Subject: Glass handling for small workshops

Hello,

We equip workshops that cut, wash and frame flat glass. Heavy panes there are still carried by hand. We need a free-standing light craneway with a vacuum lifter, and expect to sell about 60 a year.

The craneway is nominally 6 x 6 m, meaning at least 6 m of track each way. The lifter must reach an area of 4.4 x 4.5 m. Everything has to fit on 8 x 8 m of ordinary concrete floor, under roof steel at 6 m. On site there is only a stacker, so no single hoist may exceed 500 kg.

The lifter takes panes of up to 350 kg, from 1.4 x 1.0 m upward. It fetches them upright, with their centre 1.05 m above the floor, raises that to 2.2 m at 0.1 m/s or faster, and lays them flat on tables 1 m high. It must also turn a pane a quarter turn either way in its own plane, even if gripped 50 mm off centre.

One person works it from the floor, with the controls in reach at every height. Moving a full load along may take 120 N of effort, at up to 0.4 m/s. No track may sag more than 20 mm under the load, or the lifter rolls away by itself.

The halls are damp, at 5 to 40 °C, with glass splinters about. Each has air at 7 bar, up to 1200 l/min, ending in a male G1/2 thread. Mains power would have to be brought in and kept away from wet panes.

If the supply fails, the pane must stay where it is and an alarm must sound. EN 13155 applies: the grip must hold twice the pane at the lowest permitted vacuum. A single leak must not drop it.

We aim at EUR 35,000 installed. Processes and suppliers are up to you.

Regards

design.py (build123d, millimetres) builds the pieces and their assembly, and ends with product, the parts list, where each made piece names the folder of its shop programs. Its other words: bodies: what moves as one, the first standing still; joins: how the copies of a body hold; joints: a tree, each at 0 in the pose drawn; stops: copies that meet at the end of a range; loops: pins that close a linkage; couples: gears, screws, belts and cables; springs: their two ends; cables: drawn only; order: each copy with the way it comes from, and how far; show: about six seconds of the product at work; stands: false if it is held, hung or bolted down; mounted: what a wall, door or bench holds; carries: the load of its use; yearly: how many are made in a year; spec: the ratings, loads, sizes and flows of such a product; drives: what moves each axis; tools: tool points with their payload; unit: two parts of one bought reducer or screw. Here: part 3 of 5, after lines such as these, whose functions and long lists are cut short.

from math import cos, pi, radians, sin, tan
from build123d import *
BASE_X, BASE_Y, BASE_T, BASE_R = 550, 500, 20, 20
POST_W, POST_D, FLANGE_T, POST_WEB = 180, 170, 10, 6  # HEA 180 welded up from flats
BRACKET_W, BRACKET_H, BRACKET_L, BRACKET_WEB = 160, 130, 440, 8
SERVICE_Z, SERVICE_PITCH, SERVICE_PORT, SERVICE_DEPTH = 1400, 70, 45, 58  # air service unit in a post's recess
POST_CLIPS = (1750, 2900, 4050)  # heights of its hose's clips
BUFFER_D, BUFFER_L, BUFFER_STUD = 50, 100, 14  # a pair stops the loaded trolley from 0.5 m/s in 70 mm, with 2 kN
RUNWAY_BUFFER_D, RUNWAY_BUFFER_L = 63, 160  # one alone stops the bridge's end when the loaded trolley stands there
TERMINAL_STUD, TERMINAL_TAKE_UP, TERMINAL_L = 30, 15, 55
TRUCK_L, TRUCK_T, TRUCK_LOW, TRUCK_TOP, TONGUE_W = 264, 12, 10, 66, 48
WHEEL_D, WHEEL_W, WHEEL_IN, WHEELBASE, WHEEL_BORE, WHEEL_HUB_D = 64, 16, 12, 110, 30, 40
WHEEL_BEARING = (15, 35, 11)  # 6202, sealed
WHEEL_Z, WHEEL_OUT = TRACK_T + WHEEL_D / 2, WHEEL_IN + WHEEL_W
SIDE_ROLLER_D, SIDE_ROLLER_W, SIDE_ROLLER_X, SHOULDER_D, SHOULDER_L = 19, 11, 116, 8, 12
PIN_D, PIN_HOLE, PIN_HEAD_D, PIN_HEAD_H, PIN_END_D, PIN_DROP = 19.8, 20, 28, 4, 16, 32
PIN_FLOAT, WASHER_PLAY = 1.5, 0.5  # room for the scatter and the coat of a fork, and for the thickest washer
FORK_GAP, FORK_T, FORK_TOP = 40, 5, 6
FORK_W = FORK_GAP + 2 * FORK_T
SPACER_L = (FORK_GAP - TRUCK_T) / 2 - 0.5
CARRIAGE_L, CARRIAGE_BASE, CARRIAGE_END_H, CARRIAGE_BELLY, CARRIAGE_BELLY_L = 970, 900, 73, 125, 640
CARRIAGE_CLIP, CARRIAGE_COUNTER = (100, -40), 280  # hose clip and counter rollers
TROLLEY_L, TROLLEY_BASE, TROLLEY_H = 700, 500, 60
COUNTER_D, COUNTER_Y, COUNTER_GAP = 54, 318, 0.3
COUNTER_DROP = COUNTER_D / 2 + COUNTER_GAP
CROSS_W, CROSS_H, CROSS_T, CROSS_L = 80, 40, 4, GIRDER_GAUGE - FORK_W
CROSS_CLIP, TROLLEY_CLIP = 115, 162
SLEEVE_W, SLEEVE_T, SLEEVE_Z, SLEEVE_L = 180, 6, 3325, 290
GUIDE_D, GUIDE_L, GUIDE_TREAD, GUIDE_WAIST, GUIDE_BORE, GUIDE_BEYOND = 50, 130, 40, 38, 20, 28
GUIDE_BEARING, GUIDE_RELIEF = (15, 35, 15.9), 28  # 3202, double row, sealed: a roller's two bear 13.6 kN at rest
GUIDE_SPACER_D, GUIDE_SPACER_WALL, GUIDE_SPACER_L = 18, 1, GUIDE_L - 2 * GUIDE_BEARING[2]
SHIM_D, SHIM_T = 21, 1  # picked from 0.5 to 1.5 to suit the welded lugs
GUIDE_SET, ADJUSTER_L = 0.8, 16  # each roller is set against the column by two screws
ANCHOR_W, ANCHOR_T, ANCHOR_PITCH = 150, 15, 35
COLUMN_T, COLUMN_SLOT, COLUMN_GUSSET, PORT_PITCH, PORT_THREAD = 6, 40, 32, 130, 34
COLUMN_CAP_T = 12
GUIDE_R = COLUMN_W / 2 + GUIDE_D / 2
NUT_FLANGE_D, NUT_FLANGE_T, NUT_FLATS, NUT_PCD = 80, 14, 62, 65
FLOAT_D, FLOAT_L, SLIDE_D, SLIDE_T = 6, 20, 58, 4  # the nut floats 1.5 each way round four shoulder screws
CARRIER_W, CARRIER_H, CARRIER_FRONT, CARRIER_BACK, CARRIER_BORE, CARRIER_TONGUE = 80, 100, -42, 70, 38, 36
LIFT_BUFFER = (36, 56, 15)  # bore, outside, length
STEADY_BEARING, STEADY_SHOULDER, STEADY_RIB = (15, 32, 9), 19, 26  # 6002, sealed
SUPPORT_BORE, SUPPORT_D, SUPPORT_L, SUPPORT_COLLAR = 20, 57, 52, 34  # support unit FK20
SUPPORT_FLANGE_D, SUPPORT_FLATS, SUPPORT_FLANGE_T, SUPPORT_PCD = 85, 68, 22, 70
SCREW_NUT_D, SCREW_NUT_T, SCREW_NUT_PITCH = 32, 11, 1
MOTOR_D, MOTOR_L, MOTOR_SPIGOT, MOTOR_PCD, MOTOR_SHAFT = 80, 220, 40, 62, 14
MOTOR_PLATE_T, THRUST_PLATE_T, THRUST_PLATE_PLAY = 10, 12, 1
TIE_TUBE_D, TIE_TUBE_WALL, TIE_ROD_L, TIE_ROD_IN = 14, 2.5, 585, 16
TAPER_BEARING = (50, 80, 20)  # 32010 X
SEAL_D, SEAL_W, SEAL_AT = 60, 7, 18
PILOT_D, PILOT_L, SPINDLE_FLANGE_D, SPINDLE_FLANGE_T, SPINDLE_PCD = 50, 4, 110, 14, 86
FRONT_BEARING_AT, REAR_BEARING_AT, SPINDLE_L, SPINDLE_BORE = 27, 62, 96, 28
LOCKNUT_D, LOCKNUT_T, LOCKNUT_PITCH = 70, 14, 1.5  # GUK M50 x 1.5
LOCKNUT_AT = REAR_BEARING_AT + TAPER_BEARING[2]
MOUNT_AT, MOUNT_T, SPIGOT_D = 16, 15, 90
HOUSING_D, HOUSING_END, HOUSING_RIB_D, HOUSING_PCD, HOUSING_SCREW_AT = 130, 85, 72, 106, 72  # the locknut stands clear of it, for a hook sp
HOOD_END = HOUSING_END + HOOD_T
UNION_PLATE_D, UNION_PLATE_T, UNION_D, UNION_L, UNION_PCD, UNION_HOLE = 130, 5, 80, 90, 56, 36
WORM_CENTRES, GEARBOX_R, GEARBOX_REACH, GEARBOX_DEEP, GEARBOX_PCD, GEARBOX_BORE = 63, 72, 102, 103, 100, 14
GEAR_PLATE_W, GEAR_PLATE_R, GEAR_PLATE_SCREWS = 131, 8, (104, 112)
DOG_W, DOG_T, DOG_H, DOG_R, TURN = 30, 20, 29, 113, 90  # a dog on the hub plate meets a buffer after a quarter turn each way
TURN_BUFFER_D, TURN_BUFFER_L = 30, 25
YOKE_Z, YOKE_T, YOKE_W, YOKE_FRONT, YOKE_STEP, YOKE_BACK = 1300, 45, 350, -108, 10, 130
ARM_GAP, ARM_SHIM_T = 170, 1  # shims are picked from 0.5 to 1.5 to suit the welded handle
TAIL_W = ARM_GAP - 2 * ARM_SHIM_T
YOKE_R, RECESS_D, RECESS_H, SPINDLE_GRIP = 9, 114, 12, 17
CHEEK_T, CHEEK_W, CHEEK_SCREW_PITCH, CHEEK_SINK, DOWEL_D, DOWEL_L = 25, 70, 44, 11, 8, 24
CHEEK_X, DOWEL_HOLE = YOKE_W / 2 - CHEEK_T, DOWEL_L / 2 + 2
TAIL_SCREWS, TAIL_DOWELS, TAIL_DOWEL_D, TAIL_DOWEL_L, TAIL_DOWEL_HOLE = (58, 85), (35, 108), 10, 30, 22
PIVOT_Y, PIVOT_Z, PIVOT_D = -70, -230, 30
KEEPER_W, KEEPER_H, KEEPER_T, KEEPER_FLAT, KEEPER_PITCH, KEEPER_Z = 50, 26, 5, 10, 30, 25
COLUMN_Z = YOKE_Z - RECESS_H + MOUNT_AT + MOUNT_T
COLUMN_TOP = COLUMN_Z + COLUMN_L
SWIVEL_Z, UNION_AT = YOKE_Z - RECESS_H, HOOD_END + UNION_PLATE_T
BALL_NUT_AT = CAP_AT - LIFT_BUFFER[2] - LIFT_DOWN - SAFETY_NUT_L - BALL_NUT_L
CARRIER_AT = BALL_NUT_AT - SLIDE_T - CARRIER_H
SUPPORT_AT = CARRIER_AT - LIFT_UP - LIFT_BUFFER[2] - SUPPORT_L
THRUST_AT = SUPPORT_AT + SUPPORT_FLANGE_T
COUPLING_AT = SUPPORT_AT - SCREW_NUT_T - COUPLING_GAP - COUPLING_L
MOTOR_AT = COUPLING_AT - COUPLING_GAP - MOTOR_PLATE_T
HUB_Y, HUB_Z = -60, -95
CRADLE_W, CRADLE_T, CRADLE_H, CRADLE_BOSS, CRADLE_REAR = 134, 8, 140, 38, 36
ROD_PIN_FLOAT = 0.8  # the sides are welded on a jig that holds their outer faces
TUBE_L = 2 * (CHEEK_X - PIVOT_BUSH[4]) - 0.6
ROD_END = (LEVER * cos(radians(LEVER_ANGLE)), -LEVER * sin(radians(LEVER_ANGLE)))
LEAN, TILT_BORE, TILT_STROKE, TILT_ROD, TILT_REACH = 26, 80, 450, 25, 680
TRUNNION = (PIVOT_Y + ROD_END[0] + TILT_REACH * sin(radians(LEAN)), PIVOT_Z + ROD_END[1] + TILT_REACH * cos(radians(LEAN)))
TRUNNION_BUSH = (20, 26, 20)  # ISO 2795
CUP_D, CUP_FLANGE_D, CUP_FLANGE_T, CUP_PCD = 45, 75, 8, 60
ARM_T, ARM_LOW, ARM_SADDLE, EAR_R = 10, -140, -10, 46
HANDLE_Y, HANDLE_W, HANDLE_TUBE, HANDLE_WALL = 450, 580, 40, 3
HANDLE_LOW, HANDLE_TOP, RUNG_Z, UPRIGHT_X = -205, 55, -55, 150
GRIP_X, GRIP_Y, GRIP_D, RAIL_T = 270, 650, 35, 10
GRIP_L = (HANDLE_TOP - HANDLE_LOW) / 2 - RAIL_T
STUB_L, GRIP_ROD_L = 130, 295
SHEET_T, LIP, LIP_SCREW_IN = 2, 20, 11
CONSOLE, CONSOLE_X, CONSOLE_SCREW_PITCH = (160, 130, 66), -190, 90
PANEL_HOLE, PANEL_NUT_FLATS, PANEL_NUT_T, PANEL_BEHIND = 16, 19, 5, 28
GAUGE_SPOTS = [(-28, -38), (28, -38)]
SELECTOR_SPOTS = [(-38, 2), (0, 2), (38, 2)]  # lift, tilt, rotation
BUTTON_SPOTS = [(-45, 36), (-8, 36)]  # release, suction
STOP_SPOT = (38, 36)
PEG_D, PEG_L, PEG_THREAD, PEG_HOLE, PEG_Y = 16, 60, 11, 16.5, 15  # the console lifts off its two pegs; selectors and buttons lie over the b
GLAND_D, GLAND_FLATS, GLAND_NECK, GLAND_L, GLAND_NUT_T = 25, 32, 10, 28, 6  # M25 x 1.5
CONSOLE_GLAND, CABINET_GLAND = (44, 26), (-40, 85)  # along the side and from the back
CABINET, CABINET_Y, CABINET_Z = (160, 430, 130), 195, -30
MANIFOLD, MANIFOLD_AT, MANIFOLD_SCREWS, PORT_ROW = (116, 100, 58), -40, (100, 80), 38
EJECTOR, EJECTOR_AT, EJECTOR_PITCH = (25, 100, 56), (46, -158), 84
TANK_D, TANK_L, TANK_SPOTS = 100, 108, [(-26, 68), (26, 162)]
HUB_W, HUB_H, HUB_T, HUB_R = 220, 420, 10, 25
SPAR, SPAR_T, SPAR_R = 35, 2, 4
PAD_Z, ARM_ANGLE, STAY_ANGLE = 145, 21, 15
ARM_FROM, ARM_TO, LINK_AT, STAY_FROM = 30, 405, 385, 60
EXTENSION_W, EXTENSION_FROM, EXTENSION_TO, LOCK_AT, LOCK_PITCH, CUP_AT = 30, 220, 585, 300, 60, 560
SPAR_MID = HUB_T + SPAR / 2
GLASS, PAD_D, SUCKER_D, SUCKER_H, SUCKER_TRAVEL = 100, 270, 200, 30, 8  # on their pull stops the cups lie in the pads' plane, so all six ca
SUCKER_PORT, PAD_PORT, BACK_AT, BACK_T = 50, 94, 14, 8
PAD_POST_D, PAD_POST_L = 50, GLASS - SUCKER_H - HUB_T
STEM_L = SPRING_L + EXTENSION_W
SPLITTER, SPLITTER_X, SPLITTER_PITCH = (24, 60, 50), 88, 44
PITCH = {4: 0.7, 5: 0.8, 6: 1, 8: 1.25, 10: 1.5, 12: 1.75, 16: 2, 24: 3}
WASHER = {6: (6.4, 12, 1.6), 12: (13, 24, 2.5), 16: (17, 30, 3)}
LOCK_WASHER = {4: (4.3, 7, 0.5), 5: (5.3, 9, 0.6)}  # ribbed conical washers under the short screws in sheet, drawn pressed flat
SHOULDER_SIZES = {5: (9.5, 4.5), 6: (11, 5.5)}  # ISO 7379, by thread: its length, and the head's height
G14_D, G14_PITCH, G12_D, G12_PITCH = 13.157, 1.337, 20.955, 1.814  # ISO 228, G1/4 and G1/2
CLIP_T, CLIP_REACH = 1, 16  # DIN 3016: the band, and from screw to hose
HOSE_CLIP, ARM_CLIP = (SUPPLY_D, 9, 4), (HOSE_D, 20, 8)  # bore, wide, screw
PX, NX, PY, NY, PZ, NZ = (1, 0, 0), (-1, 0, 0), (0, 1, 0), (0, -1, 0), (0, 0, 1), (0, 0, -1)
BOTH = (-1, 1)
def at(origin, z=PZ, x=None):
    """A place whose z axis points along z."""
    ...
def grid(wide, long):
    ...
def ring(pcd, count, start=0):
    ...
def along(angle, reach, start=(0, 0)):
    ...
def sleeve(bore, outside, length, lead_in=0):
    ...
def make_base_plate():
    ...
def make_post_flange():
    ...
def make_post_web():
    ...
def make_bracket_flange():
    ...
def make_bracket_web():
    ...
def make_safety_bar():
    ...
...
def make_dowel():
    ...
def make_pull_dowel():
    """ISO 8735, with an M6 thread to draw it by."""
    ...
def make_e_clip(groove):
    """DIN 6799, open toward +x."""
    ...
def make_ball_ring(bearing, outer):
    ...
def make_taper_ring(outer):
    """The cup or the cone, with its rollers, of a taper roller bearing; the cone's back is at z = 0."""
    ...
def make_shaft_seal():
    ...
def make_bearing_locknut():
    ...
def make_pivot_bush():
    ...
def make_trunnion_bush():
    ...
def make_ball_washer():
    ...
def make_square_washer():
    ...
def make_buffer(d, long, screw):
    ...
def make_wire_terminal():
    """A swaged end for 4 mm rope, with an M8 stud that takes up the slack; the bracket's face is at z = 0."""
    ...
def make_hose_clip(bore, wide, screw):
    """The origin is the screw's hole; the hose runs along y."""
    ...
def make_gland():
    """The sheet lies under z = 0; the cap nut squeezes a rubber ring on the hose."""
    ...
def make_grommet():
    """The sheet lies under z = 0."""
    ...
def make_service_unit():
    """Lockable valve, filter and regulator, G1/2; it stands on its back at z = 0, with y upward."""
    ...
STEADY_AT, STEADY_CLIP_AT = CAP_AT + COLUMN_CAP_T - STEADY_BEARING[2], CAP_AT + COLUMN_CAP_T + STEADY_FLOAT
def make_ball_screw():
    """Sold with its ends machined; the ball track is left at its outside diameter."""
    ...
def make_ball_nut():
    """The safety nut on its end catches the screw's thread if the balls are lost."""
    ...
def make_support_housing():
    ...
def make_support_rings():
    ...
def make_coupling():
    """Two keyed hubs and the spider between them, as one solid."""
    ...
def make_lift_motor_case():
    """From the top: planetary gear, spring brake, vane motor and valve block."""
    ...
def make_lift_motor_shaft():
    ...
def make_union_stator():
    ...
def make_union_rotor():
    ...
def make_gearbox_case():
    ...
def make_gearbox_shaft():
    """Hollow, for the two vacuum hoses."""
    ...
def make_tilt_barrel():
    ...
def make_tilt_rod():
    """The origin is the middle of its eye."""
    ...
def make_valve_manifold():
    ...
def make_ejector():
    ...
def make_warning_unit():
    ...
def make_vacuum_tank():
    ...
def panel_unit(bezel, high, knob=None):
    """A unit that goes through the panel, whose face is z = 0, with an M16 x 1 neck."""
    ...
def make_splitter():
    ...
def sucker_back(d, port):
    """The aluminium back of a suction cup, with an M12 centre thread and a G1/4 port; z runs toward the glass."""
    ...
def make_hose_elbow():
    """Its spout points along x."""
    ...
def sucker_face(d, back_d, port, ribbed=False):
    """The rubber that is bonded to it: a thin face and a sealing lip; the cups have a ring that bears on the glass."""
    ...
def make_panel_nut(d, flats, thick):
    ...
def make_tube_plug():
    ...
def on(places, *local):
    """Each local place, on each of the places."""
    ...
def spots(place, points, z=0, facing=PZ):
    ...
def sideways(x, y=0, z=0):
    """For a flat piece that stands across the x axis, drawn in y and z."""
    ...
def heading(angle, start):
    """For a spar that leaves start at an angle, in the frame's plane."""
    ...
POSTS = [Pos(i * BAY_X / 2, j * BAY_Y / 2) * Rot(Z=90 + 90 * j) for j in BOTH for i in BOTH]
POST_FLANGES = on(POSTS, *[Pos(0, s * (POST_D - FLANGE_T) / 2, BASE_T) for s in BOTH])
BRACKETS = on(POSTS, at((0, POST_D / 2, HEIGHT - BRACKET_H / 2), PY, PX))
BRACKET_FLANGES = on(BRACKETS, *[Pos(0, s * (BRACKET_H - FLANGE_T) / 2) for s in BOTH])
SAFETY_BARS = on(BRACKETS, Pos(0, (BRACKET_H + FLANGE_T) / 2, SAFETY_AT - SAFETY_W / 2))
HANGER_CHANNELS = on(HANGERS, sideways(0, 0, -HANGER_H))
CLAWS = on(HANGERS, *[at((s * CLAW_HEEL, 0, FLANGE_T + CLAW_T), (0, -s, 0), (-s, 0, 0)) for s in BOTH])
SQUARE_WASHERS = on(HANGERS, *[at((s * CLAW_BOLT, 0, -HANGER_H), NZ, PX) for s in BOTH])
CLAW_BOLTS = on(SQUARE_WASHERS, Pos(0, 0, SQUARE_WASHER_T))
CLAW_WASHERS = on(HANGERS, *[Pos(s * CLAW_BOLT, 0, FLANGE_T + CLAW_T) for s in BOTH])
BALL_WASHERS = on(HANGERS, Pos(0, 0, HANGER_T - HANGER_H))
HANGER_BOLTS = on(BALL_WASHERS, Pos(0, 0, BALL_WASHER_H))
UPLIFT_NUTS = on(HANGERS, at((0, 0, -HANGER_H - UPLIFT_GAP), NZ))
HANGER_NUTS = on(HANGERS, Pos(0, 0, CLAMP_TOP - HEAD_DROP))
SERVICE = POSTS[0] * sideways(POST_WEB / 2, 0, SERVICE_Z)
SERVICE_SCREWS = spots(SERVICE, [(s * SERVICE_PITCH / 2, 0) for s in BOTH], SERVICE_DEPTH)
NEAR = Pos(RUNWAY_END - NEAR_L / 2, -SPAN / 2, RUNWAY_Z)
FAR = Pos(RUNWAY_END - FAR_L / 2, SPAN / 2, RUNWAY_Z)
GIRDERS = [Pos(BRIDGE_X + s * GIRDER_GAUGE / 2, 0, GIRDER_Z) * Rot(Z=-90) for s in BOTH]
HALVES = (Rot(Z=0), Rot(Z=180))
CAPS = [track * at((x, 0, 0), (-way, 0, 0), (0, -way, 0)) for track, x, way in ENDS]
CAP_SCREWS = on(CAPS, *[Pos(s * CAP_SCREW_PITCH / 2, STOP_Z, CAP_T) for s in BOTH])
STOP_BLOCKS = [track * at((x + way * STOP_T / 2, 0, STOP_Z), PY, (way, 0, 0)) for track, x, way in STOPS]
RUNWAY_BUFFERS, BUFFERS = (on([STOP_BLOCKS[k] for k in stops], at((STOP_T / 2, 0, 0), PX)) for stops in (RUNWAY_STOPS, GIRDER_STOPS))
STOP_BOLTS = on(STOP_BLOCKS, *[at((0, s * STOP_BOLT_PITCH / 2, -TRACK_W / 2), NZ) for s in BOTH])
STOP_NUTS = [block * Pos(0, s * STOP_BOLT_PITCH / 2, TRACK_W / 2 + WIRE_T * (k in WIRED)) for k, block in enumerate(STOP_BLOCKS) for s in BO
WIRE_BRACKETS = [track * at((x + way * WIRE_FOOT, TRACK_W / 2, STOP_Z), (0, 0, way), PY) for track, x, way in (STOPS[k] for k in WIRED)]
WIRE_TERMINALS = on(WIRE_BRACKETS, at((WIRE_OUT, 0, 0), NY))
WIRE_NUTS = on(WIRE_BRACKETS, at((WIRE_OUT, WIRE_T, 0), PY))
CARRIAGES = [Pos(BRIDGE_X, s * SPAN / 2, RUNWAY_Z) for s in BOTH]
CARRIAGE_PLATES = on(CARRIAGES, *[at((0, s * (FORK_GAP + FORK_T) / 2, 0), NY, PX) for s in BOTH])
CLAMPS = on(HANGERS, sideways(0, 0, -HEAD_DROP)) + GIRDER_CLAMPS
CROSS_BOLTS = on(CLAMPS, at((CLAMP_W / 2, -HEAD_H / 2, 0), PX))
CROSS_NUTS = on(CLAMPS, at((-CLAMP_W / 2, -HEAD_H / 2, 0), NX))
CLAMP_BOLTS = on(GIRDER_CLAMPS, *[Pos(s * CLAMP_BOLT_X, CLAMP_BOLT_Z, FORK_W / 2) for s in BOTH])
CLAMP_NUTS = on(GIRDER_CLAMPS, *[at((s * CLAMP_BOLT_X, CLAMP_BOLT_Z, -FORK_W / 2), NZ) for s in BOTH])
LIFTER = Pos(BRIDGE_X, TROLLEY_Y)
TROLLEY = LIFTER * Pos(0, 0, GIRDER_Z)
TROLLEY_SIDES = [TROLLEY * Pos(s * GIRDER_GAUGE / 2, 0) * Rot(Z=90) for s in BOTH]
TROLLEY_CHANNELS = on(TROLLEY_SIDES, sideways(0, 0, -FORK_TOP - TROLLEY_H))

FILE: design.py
CROSS_TUBES = [TROLLEY * sideways(0, s * (SLEEVE_W + CROSS_W) / 2, CROSS_H / 2 - FORK_TOP - TROLLEY_H) for s in BOTH]
TRUCKS = on(CARRIAGES, *[Pos(s * CARRIAGE_BASE / 2, 0) for s in BOTH]) + on(TROLLEY_SIDES, *[Pos(s * TROLLEY_BASE / 2, 0) for s in BOTH])
TRUCK_PLATES = on(TRUCKS, Rot(X=90))
AXLES = on(TRUCKS, *[at((s * WHEELBASE / 2, 0, WHEEL_Z), PY) for s in BOTH])
WHEELS = on(TRUCKS, *[at((s * WHEELBASE / 2, k * WHEEL_IN, WHEEL_Z), (0, k, 0), PZ) for s in BOTH for k in BOTH])
WHEEL_BEARINGS = on(WHEELS, Pos(0, 0, WHEEL_W - WHEEL_BEARING[2]))
WHEEL_CLIPS = on(WHEELS, Pos(0, 0, WHEEL_W))
SHOULDER_SCREWS = on(TRUCKS, *[at((s * SIDE_ROLLER_X, 0, TRUCK_LOW), NZ) for s in BOTH])
SIDE_ROLLERS = on(SHOULDER_SCREWS, Pos(0, 0, SHOULDER_L - SIDE_ROLLER_W))
TRUCK_PINS = on(TRUCKS, at((0, -FORK_W / 2, -PIN_DROP), PY, PZ))
COUNTER_PINS = [p for forks, x in ((CARRIAGES, CARRIAGE_COUNTER), (TROLLEY_SIDES, COUNTER_Y))
                for p in on(forks, *[at((s * x, -FORK_W / 2, -COUNTER_DROP), PY, PZ) for s in BOTH])]
COUNTER_ROLLERS = on(COUNTER_PINS, Pos(0, 0, FORK_T + 0.5))
PIN_SPACERS = on(TRUCK_PINS, Pos(0, 0, FORK_T + 0.25), Pos(0, 0, FORK_W - FORK_T - SPACER_L - 0.25))
LOAD_PINS = TRUCK_PINS + COUNTER_PINS

# Column guide
SIDES = [LIFTER * Rot(Z=90 * k) for k in range(4)]
TIERS = ((SLEEVE_Z - GUIDE_BEYOND, PY), (SLEEVE_Z + SLEEVE_L + GUIDE_BEYOND, NY))
GUIDES = on(SIDES, *[at((GUIDE_R, 0, z), axis, PX) for z, axis in TIERS])
LUGS = on(GUIDES, *[Pos(0, 0, s * LUG_AT) for s in BOTH])
ADJUSTERS = on(LUGS, at((GUIDE_BEARING[0] / 2 + ADJUSTER_L, 0, 0), PX, PY))
ADJUSTER_NUTS = on(LUGS, at((LUG_OUT, 0, 0), PX, PY))
GUIDE_ENDS = on(GUIDES, at((0, 0, 0), NZ, NX), at((0, 0, 0), PZ, NX))
GUIDE_BEARINGS = on(GUIDE_ENDS, Pos(0, 0, GUIDE_L / 2 - GUIDE_BEARING[2]))
GUIDE_SPACERS = on(GUIDES, Pos(0, 0, -GUIDE_SPACER_L / 2))
GUIDE_SHIMS = on(GUIDE_ENDS, Pos(0, 0, GUIDE_L / 2))
GUIDE_CLIPS = on(GUIDE_ENDS, Pos(0, 0, GUIDE_CLIP_AT))

# Column, lift drive, spindle units, yoke and cradle
TOP = LIFTER * Pos(0, 0, COLUMN_TOP)
COLUMN_CAP_SCREWS = spots(TOP, grid(PORT_PITCH, PORT_PITCH), COLUMN_CAP_T)
YOKE = LIFTER * Pos(0, 0, YOKE_Z)
SWIVEL = LIFTER * Pos(0, 0, SWIVEL_Z)
CARRIER, BALL_NUT, SUPPORT, STEADY = (SWIVEL * Pos(0, 0, z) for z in (CARRIER_AT, BALL_NUT_AT, SUPPORT_AT, STEADY_AT))
CARRIER_BOLTS = [CARRIER * at((0, SLEEVE_W / 2 + ANCHOR_T, z), PY) for z in ANCHOR_SCREWS]
FLOAT_SCREWS = spots(CARRIER, ring(NUT_PCD, 4, 45), CARRIER_H)
FLOAT_WASHERS = spots(BALL_NUT, ring(NUT_PCD, 4, 45), NUT_FLANGE_T)
LIFT_BUFFERS = [SUPPORT * Pos(0, 0, SUPPORT_L), TOP * Pos(0, 0, -LIFT_BUFFER[2])]
SUPPORT_SCREWS = spots(SUPPORT, ring(SUPPORT_PCD, 4, 45), 0, NZ)
MOTOR_SCREWS = spots(SWIVEL, ring(MOTOR_PCD, 4), MOTOR_AT + MOTOR_PLATE_T)
RODS = spots(SWIVEL, TIE_RODS, HOUSING_END - TIE_ROD_IN + TIE_ROD_L)
TIE_TUBES, ROD_NUTS = (spots(SWIVEL, TIE_RODS, z) for z in (UNION_AT, THRUST_AT + THRUST_PLATE_T))
PIVOT = YOKE * Pos(0, PIVOT_Y, PIVOT_Z)
HUB = PIVOT * Pos(0, HUB_Y, HUB_Z) * Rot(X=90)  # z points at the glass
ROTATOR = HUB * Rot(X=180)
UNITS = [SWIVEL, ROTATOR]
TAPERS = on(UNITS, Pos(0, 0, FRONT_BEARING_AT), at((0, 0, LOCKNUT_AT), NZ))
SEALS = on(UNITS, Pos(0, 0, SEAL_AT))
LOCKNUTS = on(UNITS, Pos(0, 0, LOCKNUT_AT))
HOUSING_SCREWS = [p for unit in UNITS for p in spots(unit, ring(HOUSING_PCD, 4), HOUSING_SCREW_AT)]
FOOT_SCREWS = spots(SWIVEL, grid(PORT_PITCH, PORT_PITCH), MOUNT_AT, NZ)
UNION_SCREWS = spots(SWIVEL, ring(UNION_PCD, 2), HOOD_END, NZ)
GEARBOX_SCREWS = spots(ROTATOR, ring(GEARBOX_PCD, 4, 22.5), HOUSING_END, NZ)
GEAR_PLATE_BOLTS = spots(ROTATOR, grid(*GEAR_PLATE_SCREWS), MOUNT_AT, NZ)
FACE = ROTATOR * Pos(0, 0, MOUNT_AT)
TURN_BUFFERS = on([FACE], *EAR_SPOTS)
YOKE_SCREWS = spots(SWIVEL, ring(SPINDLE_PCD, 6), -SPINDLE_GRIP, NZ)
CHEEKS = [PIVOT * at((s * (CHEEK_X + CHEEK_T / 2), 0, 0), (s, 0, 0), (0, s, 0)) for s in BOTH]
CHEEK_BOLTS = spots(YOKE, CHEEK_SCREWS, -CHEEK_SINK)
DOWELS = spots(YOKE, CHEEK_DOWELS, -YOKE_T - DOWEL_L / 2)
KEEPER = PIVOT * sideways(YOKE_W / 2)
KEEPER_SCREWS = spots(KEEPER, [(s * KEEPER_PITCH / 2, KEEPER_Z) for s in BOTH], KEEPER_T)
PIVOT_BUSHES = [PIVOT * at((s * TUBE_L / 2, 0, 0), (-s, 0, 0)) for s in BOTH]
CRADLE_SIDES = [PIVOT * sideways(s * (CRADLE_W + CRADLE_T) / 2) for s in BOTH]
ROD_PIN = PIVOT * at((-CRADLE_W / 2 - CRADLE_T, *ROD_END), PX, PZ)
ROD_SPACERS = on([ROD_PIN], Pos(0, 0, CRADLE_T + 0.25), Pos(0, 0, CRADLE_T + CRADLE_W - ROD_SPACER_L - 0.25))
PIN_WASHERS = on(LOAD_PINS, Pos(0, 0, FORK_W + PIN_FLOAT)) + [ROD_PIN * Pos(0, 0, CRADLE_W + 2 * CRADLE_T + ROD_PIN_FLOAT)]
PIN_CLIPS = on(PIN_WASHERS, Pos(0, 0, WASHER[16][2] + WASHER_PLAY))
TILT_WAY = (0, sin(radians(LEAN)), cos(radians(LEAN)))
TILT_BARREL = YOKE * at((0, *TRUNNION), TILT_WAY, PX)
TRUNNION_HOUSINGS = [YOKE * at((s * (ARM_GAP / 2 + ARM_T), *TRUNNION), (-s, 0, 0), PY) for s in BOTH]
TRUNNION_BUSHES = on(TRUNNION_HOUSINGS, Pos(0, 0, TRUNNION_CUP_L - TRUNNION_BUSH[2]))
TRUNNION_SCREWS = [p for housing in TRUNNION_HOUSINGS for p in spots(housing, ring(CUP_PCD, 4), -CUP_FLANGE_T, NZ)]

# Handle, console and cabinet
HANDLE_ARMS = [YOKE * sideways(s * (ARM_GAP + ARM_T) / 2) for s in BOTH]
ARM_SHIMS = [YOKE * sideways(s * (TAIL_W + ARM_SHIM_T) / 2) for s in BOTH]
ARM_SCREWS = on([YOKE], *on_tail(TAIL_SCREWS, ARM_SHIM_T + ARM_T))
ARM_DOWELS = on([YOKE], *on_tail(TAIL_DOWELS, ARM_SHIM_T + ARM_T))
HANDLE_BARS = [YOKE * sideways(0, HANDLE_Y, z) for z in (HANDLE_LOW, HANDLE_TOP)]
UPRIGHTS = spots(YOKE, [(s * UPRIGHT_X, HANDLE_Y) for s in BOTH], HANDLE_LOW + HANDLE_TUBE / 2)
STUBS = spots(YOKE, [(s * GRIP_X, HANDLE_Y) for s in BOTH], HANDLE_LOW + HANDLE_TUBE / 2)
PLUGS = on(HANDLE_BARS, *[at((0, 0, s * HANDLE_W / 2), (0, 0, s), PX) for s in BOTH]) + on(STUBS, Pos(0, 0, STUB_L))
GRIP_AXES = spots(YOKE, [(s * GRIP_X, GRIP_Y) for s in BOTH], (HANDLE_LOW + HANDLE_TOP) / 2)
RAILS = on(GRIP_AXES, *[Pos(0, 0, k * (GRIP_L + RAIL_T)) for k in (-1, 0, 1)])
GRIPS = on(GRIP_AXES, Pos(0, 0, -RAIL_T / 2 - GRIP_L), Pos(0, 0, RAIL_T / 2))
GRIP_RODS = on(GRIP_AXES, Pos(0, 0, GRIP_ROD_L / 2))
GRIP_NUTS = on(GRIP_AXES, *[at((0, 0, s * (GRIP_L + 1.5 * RAIL_T)), (0, 0, s)) for s in BOTH])
DESK = YOKE * Pos(CONSOLE_X, HANDLE_Y - PEG_Y, HANDLE_TOP + HANDLE_TUBE / 2)
PANEL = DESK * Pos(0, 0, CONSOLE[2] + SHEET_T)
PEGS = spots(DESK, CONSOLE_SCREWS)
DESK_WASHERS = spots(DESK, CONSOLE_SCREWS, SHEET_T)
DESK_SCREWS = on(DESK_WASHERS, Pos(0, 0, LOCK_WASHER[5][2]))
BOX = YOKE * sideways(ARM_GAP / 2 + ARM_T, CABINET_Y, CABINET_Z)
RELEASE = BOX * Pos(*RELEASE_SPOT, CABINET[2] + SHEET_T)
PANEL_NUTS = spots(PANEL, PANEL_SPOTS, -SHEET_T, NZ) + on([RELEASE], at((0, 0, -SHEET_T), NZ, PX))
COVER_WASHERS = spots(PANEL, cover_screws(CONSOLE)) + spots(BOX, cover_screws(CABINET), CABINET[2] + SHEET_T)
COVER_SCREWS = on(COVER_WASHERS, Pos(0, 0, LOCK_WASHER[4][2]))
CLINCH_NUTS = [*spots(DESK, cover_screws(CONSOLE), CONSOLE[2] - SHEET_T, NZ), *spots(BOX, cover_screws(CABINET), CABINET[2] - SHEET_T, NZ), *spots(BOX, VALVE_SCREWS, 0, NZ)]
GROMMETS = on([BOX], *CABINET_GROMMETS)

GLANDS = [DESK * in_side(CONSOLE, CONSOLE_GLAND), BOX * in_side(CABINET, CABINET_GLAND)]
GLAND_NUTS = on(GLANDS, at((0, 0, -SHEET_T), NZ, PY))
VALVES = BOX * Pos(0, MANIFOLD_AT, SHEET_T)
MANIFOLD_BOLTS = spots(VALVES, grid(*MANIFOLD_SCREWS), MANIFOLD[2])
EJECTORS = spots(BOX, EJECTOR_SPOTS, SHEET_T)
VALVE_BOLTS = spots(BOX, VALVE_SCREWS, SHEET_T + EJECTOR[2])
TANKS = spots(BOX, TANK_SPOTS, SHEET_T)
TANK_NUTS = spots(BOX, TANK_SPOTS, 0, NZ)

# Cup frame
QUARTERS = [HUB * Pos(0, 0, SPAR_MID) * turn for turn in (Rot(Z=180), Rot(X=180), Rot(Y=180), Rot(Z=0))]


def on_arm(reach, aside=0):
    """A point of the upper right arm, in the frame's plane."""
    return along(ARM_ANGLE + 90, aside, along(ARM_ANGLE, reach, (0, PAD_Z)))


def quarter_turn(k, turn):
    """A direction that is given for the upper right arm, mirrored into quarter k."""
    return Rot(Z=(180 + turn, -turn, 180 - turn, turn)[k])


def mirrored(point):
    return grid(2 * point[0], 2 * point[1])


FRAME_ARMS = on(QUARTERS, heading(ARM_ANGLE, on_arm(ARM_FROM)))
FRAME_LINKS = on(QUARTERS, heading(ARM_ANGLE - 90, on_arm(LINK_AT, -SPAR / 2)))
FRAME_STAYS = on(QUARTERS, heading(-STAY_ANGLE, along(-STAY_ANGLE, STAY_FROM, (0, PAD_Z))))
EXTENSIONS = on(QUARTERS, heading(ARM_ANGLE, on_arm(EXTENSION_FROM)))
LOCK_BOLTS = spots(HUB, mirrored(on_arm(LOCK_AT)), HUB_T, NZ)
ARM_CLIPS = [place * quarter_turn(k, ARM_ANGLE + 90) for k, place in enumerate(spots(HUB, mirrored(on_arm(LOCK_AT)), HUB_T + SPAR))]
LOCK_NUTS = on(ARM_CLIPS, Pos(0, 0, CLIP_T))
STEMS = spots(HUB, mirrored(on_arm(CUP_AT)), SPAR_MID - EXTENSION_W / 2)
STEM_WASHERS = on(STEMS, Rot(X=180))
STEM_NUTS = on(STEM_WASHERS, Pos(0, 0, WASHER[12][2]))
CUP_SPRINGS = on(STEMS, Pos(0, 0, EXTENSION_W))
CUPS = [stem * Pos(0, 0, STEM_L) * quarter_turn(k, ARM_ANGLE - 90) for k, stem in enumerate(STEMS)]
PAD_POSTS = spots(HUB, [(0, s * PAD_Z) for s in BOTH], HUB_T)
PADS = [post * Pos(0, 0, PAD_POST_L) * Rot(Z=turn) for post, turn in zip(PAD_POSTS, (180, 0))]
ELBOWS = [cup * at((SUCKER_PORT, 0, BACK_AT), NZ, spout) for cup, spout in zip(CUPS, (PY, NY, NY, PY))] + on(PADS, at((PAD_PORT, 0, BACK_AT), NZ, NY))
PAD_BOLTS = on(PAD_POSTS, at((0, 0, -HUB_T), NZ))
HUB_SCREWS = spots(HUB, ring(SPINDLE_PCD, 6), HUB_T)
SPLITTERS = spots(HUB, [(s * SPLITTER_X, 0) for s in BOTH], HUB_T)
SPLITTER_BOLTS = spots(HUB, SPLITTER_SCREWS, HUB_T + SPLITTER[2])

# Hose clips: bracket, carriage, trolley channel, cross tube, three up the post, and column
HOSE_CLIPS = [BRACKETS[0] * at((BRACKET_WEB / 2, 0, BRACKET_L / 2), PX, NY),
              CARRIAGES[0] * at((CARRIAGE_CLIP[0], FORK_W / 2, CARRIAGE_CLIP[1]), PY, PZ),
              TROLLEY_CHANNELS[1] * at((0, 0, TROLLEY_CLIP), NY, NZ),
              CROSS_TUBES[1] * at((0, -CROSS_H / 2, CROSS_CLIP), NY, PX),
              *[POSTS[0] * at((POST_WEB / 2, SERVICE_PORT - CLIP_REACH, z), PX, PY) for z in POST_CLIPS],
              LIFTER * Pos(0, 0, COLUMN_Z) * COLUMN_CLIP_SPOT]
CLIP_SCREWS = on(HOSE_CLIPS, Pos(0, 0, CLIP_T))


def placed(piece, places):
    return [place * piece for place in places]


if __name__ == "__main__":
    assembly = Compound(children=[
        *placed(make_base_plate(), POSTS),  # Base plate
        *placed(make_post_web(), on(POSTS, Pos(0, 0, BASE_T))),  # Post web
        *placed(make_post_flange(), POST_FLANGES),  # Post flange
        *placed(make_bracket_web(), BRACKETS),  # Bracket web
        *placed(make_bracket_flange(), BRACKET_FLANGES),  # Bracket flange
        *placed(make_safety_bar(), SAFETY_BARS),  # Safety bar
        *placed(make_hanger_channel(), HANGER_CHANNELS),  # Hanger channel
        *placed(make_hanger_claw(), CLAWS),  # Hanger claw
        *placed(make_square_washer(), SQUARE_WASHERS),  # Square washer
        *placed(make_hex_bolt(16, 100), CLAW_BOLTS),  # Claw bolt
        *placed(sleeve(*WASHER[16]), CLAW_WASHERS),  # Claw washer
        *placed(make_nut(16, nylon=True), on(CLAW_WASHERS, Pos(0, 0, WASHER[16][2]))),  # Claw nut
        *placed(make_ball_washer(), BALL_WASHERS),  # Spherical washer
        *placed(make_hex_bolt(24, 140), HANGER_BOLTS),  # Hanger bolt
        *placed(make_nut(24, nylon=True), UPLIFT_NUTS),  # Uplift nut
        *placed(make_nut(24), HANGER_NUTS),  # Hanger nut
        *placed(make_track_clamp(), CLAMPS),  # Track clamp
        *placed(make_cap_screw(8, 100), CROSS_BOLTS),  # Cross bolt
        *placed(make_nut(8, nylon=True), CROSS_NUTS),  # Cross bolt nut
        *placed(make_near_runway_half(), on([NEAR], *HALVES)),  # Near runway half
        *placed(make_far_runway_half(), on([FAR], *HALVES)),  # Far runway half
        *placed(make_girder_half(), on(GIRDERS, *HALVES)),  # Girder half
        *placed(make_runway_cap(), CAPS[:4]),  # Runway cap
        *placed(make_girder_cap(), CAPS[4:]),  # Girder cap
        *placed(make_countersunk_screw(8, 25), CAP_SCREWS),  # End cap screw
        *placed(make_stop_block(), STOP_BLOCKS),  # Stop block
        *placed(make_buffer(BUFFER_D, BUFFER_L, 8), BUFFERS),  # Buffer
        *placed(make_buffer(RUNWAY_BUFFER_D, RUNWAY_BUFFER_L, 8), RUNWAY_BUFFERS),  # Runway buffer
        *placed(make_hex_bolt(10, 100), STOP_BOLTS),  # Stop bolt
        *placed(make_nut(10, nylon=True), STOP_NUTS),  # Stop nut
        *placed(make_wire_bracket(), WIRE_BRACKETS),  # Wire bracket
        *placed(make_wire_terminal(), WIRE_TERMINALS),  # Wire terminal
        *placed(make_thin_nut(8), WIRE_TERMINALS),  # Wire locknut
        *placed(make_nut(8, nylon=True), WIRE_NUTS),  # Wire nut
        SERVICE * make_service_unit(),  # Air service unit-1
        *placed(make_cap_screw(6, 65), SERVICE_SCREWS),  # Service unit screw
        *placed(make_carriage_plate(), CARRIAGE_PLATES),  # Carriage plate
        *placed(make_hex_bolt(12, 70), CLAMP_BOLTS),  # Carriage bolt
        *placed(make_nut(12, nylon=True), CLAMP_NUTS),  # Carriage nut
        *placed(make_truck_plate(), TRUCK_PLATES),  # Truck plate
        *placed(make_wheel_axle(), AXLES),  # Wheel axle
        *placed(make_wheel(), WHEELS),  # Wheel
        *placed(make_ball_ring(WHEEL_BEARING, outer=False), WHEEL_BEARINGS),  # Wheel bearing inner ring
        *placed(make_ball_ring(WHEEL_BEARING, outer=True), WHEEL_BEARINGS),  # Wheel bearing outer ring
        *placed(make_e_clip(12), WHEEL_CLIPS),  # Wheel clip
        *placed(make_side_roller(), SIDE_ROLLERS),  # Side roller
        *placed(make_shoulder_screw(SHOULDER_D, SHOULDER_L, 6), SHOULDER_SCREWS),  # Shoulder screw
        *placed(make_load_pin(), LOAD_PINS),  # Load pin
        *placed(make_pin_spacer(), PIN_SPACERS),  # Pin spacer
        *placed(sleeve(*WASHER[16]), PIN_WASHERS),  # Pin washer
        *placed(make_e_clip(12), PIN_CLIPS),  # Pin clip
        *placed(make_trolley_channel(), TROLLEY_CHANNELS),  # Trolley channel
        *placed(make_cross_tube(), CROSS_TUBES),  # Cross tube
        *placed(make_counter_roller(), COUNTER_ROLLERS),  # Counter roller
        LIFTER * Pos(0, 0, SLEEVE_Z) * make_guide_sleeve(),  # Guide sleeve-1
        *placed(make_roller_lug(), LUGS),  # Roller lug
        *placed(make_guide_roller(), GUIDES),  # Guide roller
        *placed(make_guide_axle(), GUIDES),  # Guide axle
        *placed(make_guide_spacer(), GUIDE_SPACERS),  # Guide spacer
        *placed(make_ball_ring(GUIDE_BEARING, outer=False), GUIDE_BEARINGS),  # Guide bearing inner ring
        *placed(make_ball_ring(GUIDE_BEARING, outer=True), GUIDE_BEARINGS),  # Guide bearing outer ring
        *placed(sleeve(GUIDE_BEARING[0], SHIM_D, SHIM_T), GUIDE_SHIMS),  # Guide shim
        *placed(make_e_clip(12), GUIDE_CLIPS),  # Guide clip
        *placed(make_set_screw(6, ADJUSTER_L), ADJUSTERS),  # Roller set screw
        *placed(make_thin_nut(6), ADJUSTER_NUTS),  # Roller locknut
        CARRIER * Pos(0, (SLEEVE_W + ANCHOR_T) / 2) * make_anchor_plate(),  # Anchor plate-1
        *placed(make_cap_screw(12, 45), CARRIER_BOLTS),  # Carrier screw
        CARRIER * make_nut_carrier(),  # Nut carrier-1
        CARRIER * Pos(0, 0, CARRIER_H) * make_slide_ring(),  # Slide ring-1
        BALL_NUT * make_ball_nut(),  # Ball screw nut-1
        *placed(sleeve(*WASHER[6]), FLOAT_WASHERS),  # Ball nut washer
        *placed(make_shoulder_screw(FLOAT_D, FLOAT_L, 5), FLOAT_SCREWS),  # Ball nut screw
        SWIVEL * make_ball_screw(),  # Ball screw shaft-1
        *placed(sleeve(*LIFT_BUFFER), LIFT_BUFFERS),  # Lift buffer
        STEADY * make_ball_ring(STEADY_BEARING, outer=False),  # Steady bearing inner ring-1
        STEADY * make_ball_ring(STEADY_BEARING, outer=True),  # Steady bearing outer ring-1
        SWIVEL * Pos(0, 0, STEADY_CLIP_AT) * make_e_clip(12),  # Steady clip-1
        SUPPORT * make_support_housing(),  # Support unit housing-1
        SUPPORT * make_support_rings(),  # Support unit rings-1
        SUPPORT * Pos(0, 0, -SCREW_NUT_T) * make_panel_nut(SUPPORT_BORE, SCREW_NUT_D, SCREW_NUT_T),  # Support locknut-1
        *placed(make_cap_screw(6, 35), SUPPORT_SCREWS),  # Support screw
        SWIVEL * Pos(0, 0, THRUST_AT) * make_thrust_plate(),  # Thrust plate-1
        SWIVEL * Pos(0, 0, COUPLING_AT) * make_coupling(),  # Coupling-1
        SWIVEL * Pos(0, 0, MOTOR_AT) * make_motor_plate(),  # Motor plate-1
        SWIVEL * make_lift_motor_case(),  # Lift motor case-1
        SWIVEL * make_lift_motor_shaft(),  # Lift motor shaft-1
        *placed(make_cap_screw(6, 20), MOTOR_SCREWS),  # Motor screw
        *placed(make_threaded_rod(8, TIE_ROD_L), RODS),  # Tie rod
        *placed(make_tie_tube(), TIE_TUBES),  # Tie tube
        SWIVEL * Pos(0, 0, MOTOR_AT + MOTOR_PLATE_T) * make_coupling_bell(),  # Coupling bell-1
        *placed(make_nut(8, nylon=True), ROD_NUTS),  # Tie rod nut
        LIFTER * Pos(0, 0, COLUMN_Z) * make_column(),  # Column-1
        TOP * make_column_cap(),  # Column cap-1
        *placed(make_countersunk_screw(10, 40), COLUMN_CAP_SCREWS),  # Column cap screw
        SWIVEL * Pos(0, 0, MOUNT_AT) * make_column_foot(),  # Column foot-1
        *placed(make_countersunk_screw(10, 45), FOOT_SCREWS),  # Column foot screw
        *placed(make_bearing_housing(), UNITS),  # Bearing housing
        *placed(make_cap_screw(10, 55), HOUSING_SCREWS),  # Housing screw
        *placed(make_taper_ring(outer=True), TAPERS),  # Taper bearing cup
        *placed(make_taper_ring(outer=False), TAPERS),  # Taper bearing cone
        *placed(make_shaft_seal(), SEALS),  # Shaft seal
        *placed(make_spindle(), UNITS),  # Spindle
        *placed(make_bearing_locknut(), LOCKNUTS),  # Bearing locknut
        SWIVEL * Pos(0, 0, HOUSING_END) * make_union_plate(),  # Union plate-1
        SWIVEL * make_union_stator(),  # Rotary union stator-1
        SWIVEL * make_union_rotor(),  # Rotary union rotor-1
        *placed(make_countersunk_screw(6, 16), UNION_SCREWS),  # Union screw
        YOKE * make_yoke_plate(),  # Yoke plate-1
        *placed(make_cap_screw(10, 30), YOKE_SCREWS),  # Yoke screw
        *placed(make_yoke_cheek(), CHEEKS),  # Yoke cheek
        *placed(make_cap_screw(10, 55), CHEEK_BOLTS),  # Cheek screw
        *placed(make_dowel(), DOWELS),  # Cheek dowel
        PIVOT * sideways(-YOKE_W / 2) * make_tilt_pin(),  # Tilt pin-1
        KEEPER * make_pin_keeper(),  # Pin keeper-1
        *placed(make_cap_screw(6, 16), KEEPER_SCREWS),  # Keeper screw
        PIVOT * sideways(0) * make_pivot_tube(),  # Pivot tube-1
        *placed(make_pivot_bush(), PIVOT_BUSHES),  # Pivot bush
        *placed(make_cradle_side(), CRADLE_SIDES),  # Cradle side
        FACE * make_cradle_face(),  # Cradle face-1
        *placed(make_buffer(TURN_BUFFER_D, TURN_BUFFER_L, 6), TURN_BUFFERS),  # Rotation buffer
        ROTATOR * Pos(0, 0, HOUSING_END) * make_gearbox_plate(),  # Gearbox plate-1
        *placed(make_cap_screw(8, 80), GEAR_PLATE_BOLTS),  # Gearbox plate screw
        ROTATOR * make_gearbox_case(),  # Worm gearmotor case-1
        ROTATOR * make_gearbox_shaft(),  # Worm gearmotor shaft-1
        *placed(make_countersunk_screw(8, 30), GEARBOX_SCREWS),  # Gearbox screw
        ROD_PIN * make_rod_pin(),  # Rod pin-1
        *placed(make_rod_spacer(), ROD_SPACERS),  # Rod spacer
        TILT_BARREL * make_tilt_barrel(),  # Tilt cylinder barrel-1
        TILT_BARREL * Pos(0, 0, -TILT_REACH) * make_tilt_rod(),  # Tilt cylinder rod-1
        *placed(make_trunnion_housing(), TRUNNION_HOUSINGS),  # Trunnion housing
        *placed(make_trunnion_bush(), TRUNNION_BUSHES),  # Trunnion bush
        *placed(make_cap_screw(6, 18), TRUNNION_SCREWS),  # Trunnion screw
        *placed(make_handle_arm(), HANDLE_ARMS),  # Handle arm
        *placed(make_arm_shim(), ARM_SHIMS),  # Arm shim
        *placed(make_cap_screw(12, 30), ARM_SCREWS),  # Arm screw
        *placed(make_pull_dowel(), ARM_DOWELS),  # Arm dowel
        *placed(make_handle_bar(), HANDLE_BARS),  # Handle bar
        *placed(make_handle_upright(), UPRIGHTS),  # Handle upright
        YOKE * sideways(-RUNG_L / 2, HANDLE_Y, RUNG_Z) * make_handle_rung(),  # Handle rung-1
        *placed(make_handle_stub(), STUBS),  # Handle stub
        *placed(make_tube_plug(), PLUGS),  # Tube plug
        *placed(make_grip_rail(), RAILS),  # Grip rail
        *placed(make_grip(), GRIPS),  # Grip
        *placed(make_threaded_rod(8, GRIP_ROD_L), GRIP_RODS),  # Grip rod
        *placed(make_nut(8, nylon=True), GRIP_NUTS),  # Grip nut
        DESK * make_console_tray(),  # Console tray-1
        DESK * make_console_panel(),  # Console panel-1
        *placed(make_console_peg(), PEGS),  # Console peg
        *placed(sleeve(*LOCK_WASHER[5]), DESK_WASHERS),  # Console lock washer
        *placed(make_cap_screw(5, 12), DESK_SCREWS),  # Console screw
        *placed(panel_unit(42, 12), spots(PANEL, GAUGE_SPOTS)),  # Vacuum gauge
        *placed(panel_unit(24, 6, (6, 20, 10)), spots(PANEL, SELECTOR_SPOTS)),  # Selector valve
        *placed(panel_unit(22, 8), [*spots(PANEL, BUTTON_SPOTS), RELEASE]),  # Push button valve
        PANEL * Pos(*STOP_SPOT) * panel_unit(30, 16),  # Stop button valve-1
        *placed(make_panel_nut(PANEL_HOLE, PANEL_NUT_FLATS, PANEL_NUT_T), PANEL_NUTS),  # Panel nut
        BOX * make_cabinet_tray(),  # Cabinet tray-1
        BOX * make_cabinet_cover(),  # Cabinet cover-1
        *placed(sleeve(*LOCK_WASHER[4]), COVER_WASHERS),  # Cover lock washer
        *placed(make_cap_screw(4, 8), COVER_SCREWS),  # Cover screw
        *placed(make_clinch_nut(), CLINCH_NUTS),  # Clinch nut
        *placed(make_grommet(), GROMMETS),  # Grommet
        *placed(make_gland(), GLANDS),  # Cable gland
        *placed(make_panel_nut(GLAND_D, GLAND_FLATS, GLAND_NUT_T), GLAND_NUTS),  # Gland nut
        VALVES * make_valve_manifold(),  # Valve manifold-1
        *placed(make_cap_screw(6, 70), MANIFOLD_BOLTS),  # Manifold screw
        *placed(make_ejector(), EJECTORS),  # Ejector
        BOX * Pos(0, EJECTOR_AT[1], SHEET_T) * make_warning_unit(),  # Warning unit-1
        *placed(make_cap_screw(4, 60), VALVE_BOLTS),  # Valve screw
        *placed(make_vacuum_tank(), TANKS),  # Vacuum tank
        *placed(make_nut(8, nylon=True), TANK_NUTS),  # Tank nut
        HUB * make_hub_plate(),  # Hub plate-1
        HUB * Pos(0, -DOG_R, -DOG_H) * make_stop_dog(),  # Stop dog-1
        *placed(make_cap_screw(10, 25), HUB_SCREWS),  # Hub screw
        *placed(make_frame_arm(), FRAME_ARMS),  # Frame arm
        *placed(make_frame_link(), FRAME_LINKS),  # Frame link
        *placed(make_frame_stay(), FRAME_STAYS),  # Frame stay
        *placed(make_arm_extension(), EXTENSIONS),  # Arm extension
        *placed(make_cap_screw(8, 50), LOCK_BOLTS),  # Extension bolt
        *placed(make_hose_clip(*ARM_CLIP), ARM_CLIPS),  # Vacuum hose clip
        *placed(make_nut(8, nylon=True), LOCK_NUTS),  # Extension nut
        *placed(make_cup_stem(), STEMS),  # Cup stem
        *placed(make_cup_spring(), CUP_SPRINGS),  # Cup spring
        *placed(sleeve(*WASHER[12]), STEM_WASHERS),  # Stem washer
        *placed(make_nut(12, nylon=True), STEM_NUTS),  # Stem nut
        *placed(sucker_back(SUCKER_D - 30, SUCKER_PORT), CUPS),  # Suction cup back

        *placed(sucker_face(SUCKER_D, SUCKER_D - 30, SUCKER_PORT, ribbed=True), CUPS),  # Suction cup rubber
        *placed(make_pad_post(), PAD_POSTS),  # Pad post
        *placed(make_hex_bolt(12, 90), PAD_BOLTS),  # Pad bolt
        *placed(sucker_back(PAD_D - 10, PAD_PORT), PADS),  # Suction pad back
        *placed(sucker_face(PAD_D, PAD_D - 10, PAD_PORT), PADS),  # Suction pad rubber
        *placed(make_hose_elbow(), ELBOWS),  # Hose elbow
        *placed(make_splitter(), SPLITTERS),  # Vacuum splitter
        *placed(make_cap_screw(5, 60), SPLITTER_BOLTS),  # Splitter screw
        *placed(make_hose_clip(*HOSE_CLIP), HOSE_CLIPS),  # Hose clip
        *placed(make_cap_screw(4, 8), CLIP_SCREWS),  # Hose clip screw
    ])


# ---------------------------------------------------------------- the product

S355, S235, C45, CRMO = "structural steel S355", "mild steel S235", "steel C45", "alloy steel 42CrMo4"
ALU, EXTRUDED, SHEET = "aluminium 6061-T6", "aluminium 6063-T6", "steel DC01"
DARK, BLUE, GREY, LILAC = "#434547 paint", "#1487cf paint", "#6f7271 paint", "#a0a8cc paint"
PALE, SLATE, PURPLE, ZINC = "#c3c9cc paint", "#34383a paint", "#6a1fa8 paint", "zinc steel"
MADE = [
    (S355, DARK, ["Base plate", "Post web", "Post flange", "Bracket web", "Bracket flange", "Safety bar"]),
    # The tracks are S355MC, the coil grade that bends to one thickness, and are sprayed on trestles after welding
    (S355, BLUE, ["Near runway half", "Far runway half", "Girder half"]),
    (S235, BLUE, ["Runway cap", "Girder cap", "Wire bracket"]),
    (S355, GREY, ["Hanger channel", "Track clamp", "Carriage plate", "Hub plate", "Stop dog", "Frame arm", "Frame link", "Frame stay"]),
    (S355, LILAC, ["Trolley channel", "Cross tube", "Guide sleeve", "Roller lug", "Anchor plate"]),
    (S355, SLATE, ["Pivot tube", "Cradle side", "Cradle face"]),
    (S355, ZINC, ["Hanger claw", "Truck plate"]),
    (S235, ZINC, ["Stop block", "Guide spacer", "Pin spacer", "Rod spacer", "Pin keeper", "Tie tube", "Coupling bell", "Gearbox plate"]),
    (C45, ZINC, ["Wheel axle", "Load pin", "Rod pin"]),
    ("hardened shaft steel", "blackened steel", ["Guide axle"]),
    (CRMO, "blackened steel", ["Spindle", "Tilt pin"]),
    (CRMO, ZINC, ["Cup stem"]),
    ("stainless steel 304", "stainless steel", ["Cup spring", "Arm shim"]),
    ("PTFE", "#f2f2ee plastic", ["Slide ring"]),
    ("PA6", "#e8e4d8 plastic", ["Side roller", "Counter roller"]),
    ("acetal (POM)", "#e8e4d8 plastic", ["Wheel"]),
    ("acetal (POM)", "#d5d8e2 plastic", ["Guide roller"]),
    ("acetal (POM)", "#3a3b3c plastic", ["Grip"]),
    (EXTRUDED, LILAC, ["Column"]),
    (ALU, LILAC, ["Column cap", "Column foot"]),
    (ALU, GREY, ["Yoke plate", "Yoke cheek"]),
    (ALU, "aluminium", ["Bearing housing", "Trunnion housing", "Pad post", "Console peg", "Union plate", "Motor plate", "Thrust plate", "Nut carrier"]),
    (ALU, PALE, ["Handle arm", "Handle bar", "Handle upright", "Handle rung", "Handle stub", "Grip rail"]),
    (ALU, PURPLE, ["Arm extension"]),
    (SHEET, SLATE, ["Console tray", "Console panel"]),
    (SHEET, GREY, ["Cabinet tray", "Cabinet cover"]),
]
# Screws that have no locking nut, locknut or lock washer go in with medium-strength thread locker
STANDARD = {
    "Pin washer": "ISO7089 M16", "Pin clip": "DIN6799 12", "Claw bolt": "ISO4017 M16x100", "Claw washer": "ISO7089 M16", "Claw nut": "ISO7040 M16",
    "Hanger bolt": "ISO4017 M24x140", "Hanger nut": "ISO4032 M24", "Uplift nut": "ISO7040 M24", "End cap screw": "ISO10642 M8x25",
    "Cross bolt": "ISO4762 M8x100", "Cross bolt nut": "ISO7040 M8", "Ball nut washer": "ISO7089 M6", "Support screw": "ISO4762 M6x35",
    "Motor screw": "ISO4762 M6x20", "Tie rod": f"ROD M8x{TIE_ROD_L}", "Tie rod nut": "ISO7040 M8", "Gearbox screw": "ISO10642 M8x30",
    "Stop bolt": "ISO4017 M10x100", "Stop nut": "ISO7040 M10", "Wire nut": "ISO7040 M8", "Service unit screw": "ISO4762 M6x65",
    "Carriage bolt": "ISO4017 M12x70", "Carriage nut": "ISO7040 M12", "Wheel bearing inner ring": "BEARING 6202", "Wheel bearing outer ring": "BEARING 6202",
    "Wheel clip": "DIN6799 12", "Steady bearing inner ring": "BEARING 6002", "Steady bearing outer ring": "BEARING 6002", "Guide clip": "DIN6799 12",
    "Steady clip": "DIN6799 12", "Carrier screw": "ISO4762 M12x45", "Column cap screw": "ISO10642 M10x40", "Column foot screw": "ISO10642 M10x45", "Housing screw": "ISO4762 M10x55",
    "Union screw": "ISO10642 M6x16", "Yoke screw": "ISO4762 M10x30", "Cheek screw": "ISO4762 M10x55",
    "Cheek dowel": "ISO2338 8x24", "Keeper screw": "ISO4762 M6x16", "Gearbox plate screw": "ISO4762 M8x80", "Trunnion screw": "ISO4762 M6x18",
    "Arm screw": "ISO4762 M12x30", "Grip rod": f"ROD M8x{GRIP_ROD_L}", "Grip nut": "ISO7040 M8", "Console screw": "ISO4762 M5x12", "Cover screw": "ISO4762 M4x8",
    "Manifold screw": "ISO4762 M6x70", "Valve screw": "ISO4762 M4x60", "Tank nut": "ISO7040 M8", "Hub screw": "ISO4762 M10x25",
    "Extension bolt": "ISO4762 M8x50", "Extension nut": "ISO7040 M8", "Stem washer": "ISO7089 M12", "Stem nut": "ISO7040 M12",
    "Pad bolt": "ISO4017 M12x90", "Splitter screw": "ISO4762 M5x60", "Hose clip screw": "ISO4762 M4x8", "Wire locknut": "ISO4035 M8",
    "Roller set screw": f"ISO4026 M6x{ADJUSTER_L}", "Roller locknut": "ISO4035 M6", "Clinch nut": "CLINCH M4",
}
COATED = {"Stop bolt": BLUE, "Stop nut": BLUE, "End cap screw": BLUE}


def thread(d, start, end, male=False, pitch=None):
    return {"male": male, "d": d, "pitch": pitch or PITCH[d], "from": list(start), "to": list(end)}


def stud(d, length, pitch=None):
    return [thread(d, (0, 0, 0), (0, 0, -length), True, pitch)]


def unit(name, material, finish, grams, threads=()):
    return {"bought": name, "material": material, "finish": finish, "grams": grams, **({"threads": list(threads)} if threads else {})}


LIFT_MOTOR = ("reversible vane air motor with planetary gear and spring brake, 0.8 kW, 10.6 Nm at 720 rpm, 17 l/s at 6.3 bar, "
              "with its hoist valve block: main stop valve, piloted reversing valve and exhaust throttle")
BALL_SCREW = "rolled ball screw 32 x 10 with flanged nut and safety nut, ends machined, 33 kN dynamic"
SUPPORT_UNIT = "support unit FK20, two sealed angular contact bearings 7204, 18 kN axial"
TILT_CYLINDER = "air cylinder ISO 15552, bore 80, stroke 450, with trunnions, rod eye, spring rod lock of 5 kN, piloted check valves and meter-out throttles, 10 bar"
WORM_GEARMOTOR = "reversible vane air motor, 0.2 kW, 7 Nm at 240 rpm, on a self-locking worm gearbox 63, 80:1, with slip clutch 350 Nm and hollow keyed output shaft"
ROTARY_UNION = "rotary union for air, one passage of 8 mm and three pilot passages, with leads fitted to its rotor, 10 bar"
GUIDE_BALLS = "double-row ball bearing 3202-2RS, 15 x 35 x 15.9"
TAPER = "taper roller bearing 32010 X, 50 x 80 x 20"
SUCTION_CUP, SUCTION_PAD = "suction cup 200, NBR on aluminium, M12, G1/4", "suction plate 270, NBR on aluminium, M12, G1/4"
PANEL_THREAD = stud(PANEL_HOLE, 14, 1)
CUP_THREADS, PAD_THREADS = ([thread(12, (0, 0, 0), (0, 0, BACK_AT + BACK_T - 1)), thread(G14_D, (x, 0, BACK_AT), (x, 0, BACK_AT + BACK_T), pitch=G14_PITCH)]
                            for x in (SUCKER_PORT, PAD_PORT))
UNITS_BOUGHT = {
    "Square washer": unit("square washer DIN 436, M16", "steel", ZINC, 85),
    "Spherical washer": unit("spherical washer and seat DIN 6319, M24", "steel", ZINC, 95),
    "Buffer": unit("cellular polyurethane buffer 50 x 100 with M8 stud and steel face, 35 J", "foam", "#2b2b2b rubber", 160, stud(8, BUFFER_STUD)),
    "Runway buffer": unit("cellular polyurethane buffer 63 x 160 with M8 stud and steel face, 88 J", "foam", "#2b2b2b rubber", 400, stud(8, BUFFER_STUD)),
    "Rotation buffer": unit("polyurethane buffer 30 x 25, 90 Shore A, with M6 stud", "TPU", "#2b2b2b rubber", 30, stud(6, BUFFER_STUD)),
    "Lift buffer": unit("polyurethane buffer ring 36 x 56 x 15, 90 Shore A", "TPU", "#2b2b2b rubber", 26),
    "Wire terminal": unit("swaged stud terminal M8 for 4 mm wire rope", "stainless steel", "stainless steel", 35,
                          [thread(8, (0, 0, TERMINAL_TAKE_UP), (0, 0, -TERMINAL_STUD), male=True)]),
    "Air service unit": unit("air service unit G1/2: lockable valve, filter, regulator and gauge, 10 bar", "aluminium", SLATE, 1100,
                             [thread(G12_D, (-SERVICE_PORT, -30, 32), (-SERVICE_PORT, -14, 32), pitch=G12_PITCH)]),
    "Shoulder screw": unit("shoulder screw ISO 7379, 8 x 12, M6", "steel", "blackened steel", 12, stud(6, SHOULDER_SIZES[6][0])),
    "Guide shim": unit("shim washer 15 x 21 x 1", "steel", "steel", 1),
    "Guide bearing inner ring": unit(GUIDE_BALLS, "steel", "steel", 20),
    "Guide bearing outer ring": unit(GUIDE_BALLS, "steel", "steel", 46),
    "Ball screw shaft": unit(BALL_SCREW, "steel", "steel", 10000,
                             [thread(SUPPORT_BORE, (0, 0, SUPPORT_AT + 2), (0, 0, SUPPORT_AT - SCREW_NUT_T - 2), True, SCREW_NUT_PITCH)]),
    "Ball screw nut": unit(BALL_SCREW, "steel", "steel", 1200),
    "Ball nut screw": unit("shoulder screw ISO 7379, 6 x 20, M5", "steel", "blackened steel", 8, stud(5, SHOULDER_SIZES[5][0])),
    "Support unit housing": unit(SUPPORT_UNIT, "steel", "blackened steel", 850),
    "Support unit rings": unit(SUPPORT_UNIT, "steel", "steel", 300),
    "Support locknut": unit("precision locknut M20 x 1, with brass locking plug", "steel", "blackened steel", 50,
                            [thread(SUPPORT_BORE, (0, 0, 0), (0, 0, SCREW_NUT_T), pitch=SCREW_NUT_PITCH)]),
    "Coupling": unit("fail-safe jaw coupling 40 x 50, bores 14 with keyways, 21 Nm", "aluminium", "aluminium", 130),
    "Lift motor case": unit(LIFT_MOTOR, "steel", SLATE, 5200, [thread(6, (x, y, MOTOR_AT), (x, y, MOTOR_AT - 14)) for x, y in ring(MOTOR_PCD, 4)]),
    "Lift motor shaft": unit(LIFT_MOTOR, "steel", "steel", 1300),
    "Taper bearing cup": unit(TAPER, "steel", "steel", 130),
    "Taper bearing cone": unit(TAPER, "steel", "steel", 240),
    "Shaft seal": unit("radial shaft seal 60 x 80 x 7", "rubber NBR", "black rubber", 25),
    "Bearing locknut": unit("slotted bearing locknut GUK M50 x 1.5, with nylon insert", "steel", "blackened steel", 180,
                            [thread(TAPER_BEARING[0], (0, 0, 0), (0, 0, LOCKNUT_T), pitch=LOCKNUT_PITCH)]),
    "Rotary union stator": unit(ROTARY_UNION, "aluminium", "aluminium", 850, [thread(6, (x, y, UNION_AT), (x, y, UNION_AT + 14)) for x, y in ring(UNION_PCD, 2)]),
    "Rotary union rotor": unit(ROTARY_UNION, "stainless steel", "stainless steel", 550),
    "Pivot bush": unit("flanged bush ISO 2795, 30 x 38 x 30", "sintered bronze", "bronze", 100),
    "Trunnion bush": unit("plain bush ISO 2795, 20 x 26 x 20", "sintered bronze", "bronze", 30),
    "Arm dowel": unit("dowel pin ISO 8735, 10 m6 x 30, hardened and ground, with a thread to draw it", "steel", "steel", 16),
    "Worm gearmotor case": unit(WORM_GEARMOTOR, "aluminium", SLATE, 5400,
                                [thread(8, (x, y, HOOD_END), (x, y, HOOD_END + 18)) for x, y in ring(GEARBOX_PCD, 4, 22.5)]),
    "Worm gearmotor shaft": unit(WORM_GEARMOTOR, "steel", "steel", 2400),
    "Tilt cylinder barrel": unit(TILT_CYLINDER, "aluminium", "#7d8a92 paint", 7800),
    "Tilt cylinder rod": unit(TILT_CYLINDER, "steel", "chrome", 3000),
    "Console lock washer": unit("ribbed conical lock washer for M5, 5.3 x 9 x 0.6", "steel", "blackened steel", 0.2),
    "Cover lock washer": unit("ribbed conical lock washer for M4, 4.3 x 7 x 0.5", "steel", "blackened steel", 0.1),
    "Tube plug": unit("ribbed plug for 40 x 40 x 3 tube", "LDPE", "#c3c9cc plastic", 8),
    "Vacuum gauge": unit("vacuum gauge 40, red and green zones, panel mounting", "steel", "chrome", 70, PANEL_THREAD),
    "Selector valve": unit("5/3 pilot air valve with spring-centred lever, panel mounting", "PA6", "black plastic", 60, PANEL_THREAD),
    "Push button valve": unit("3/2 pilot air valve with push button, panel mounting", "PA6", "#2f7d4a plastic", 40, PANEL_THREAD),
    "Stop button valve": unit("3/2 pilot air valve with latching stop button, panel mounting", "PA6", "#b3261e plastic", 55, PANEL_THREAD),
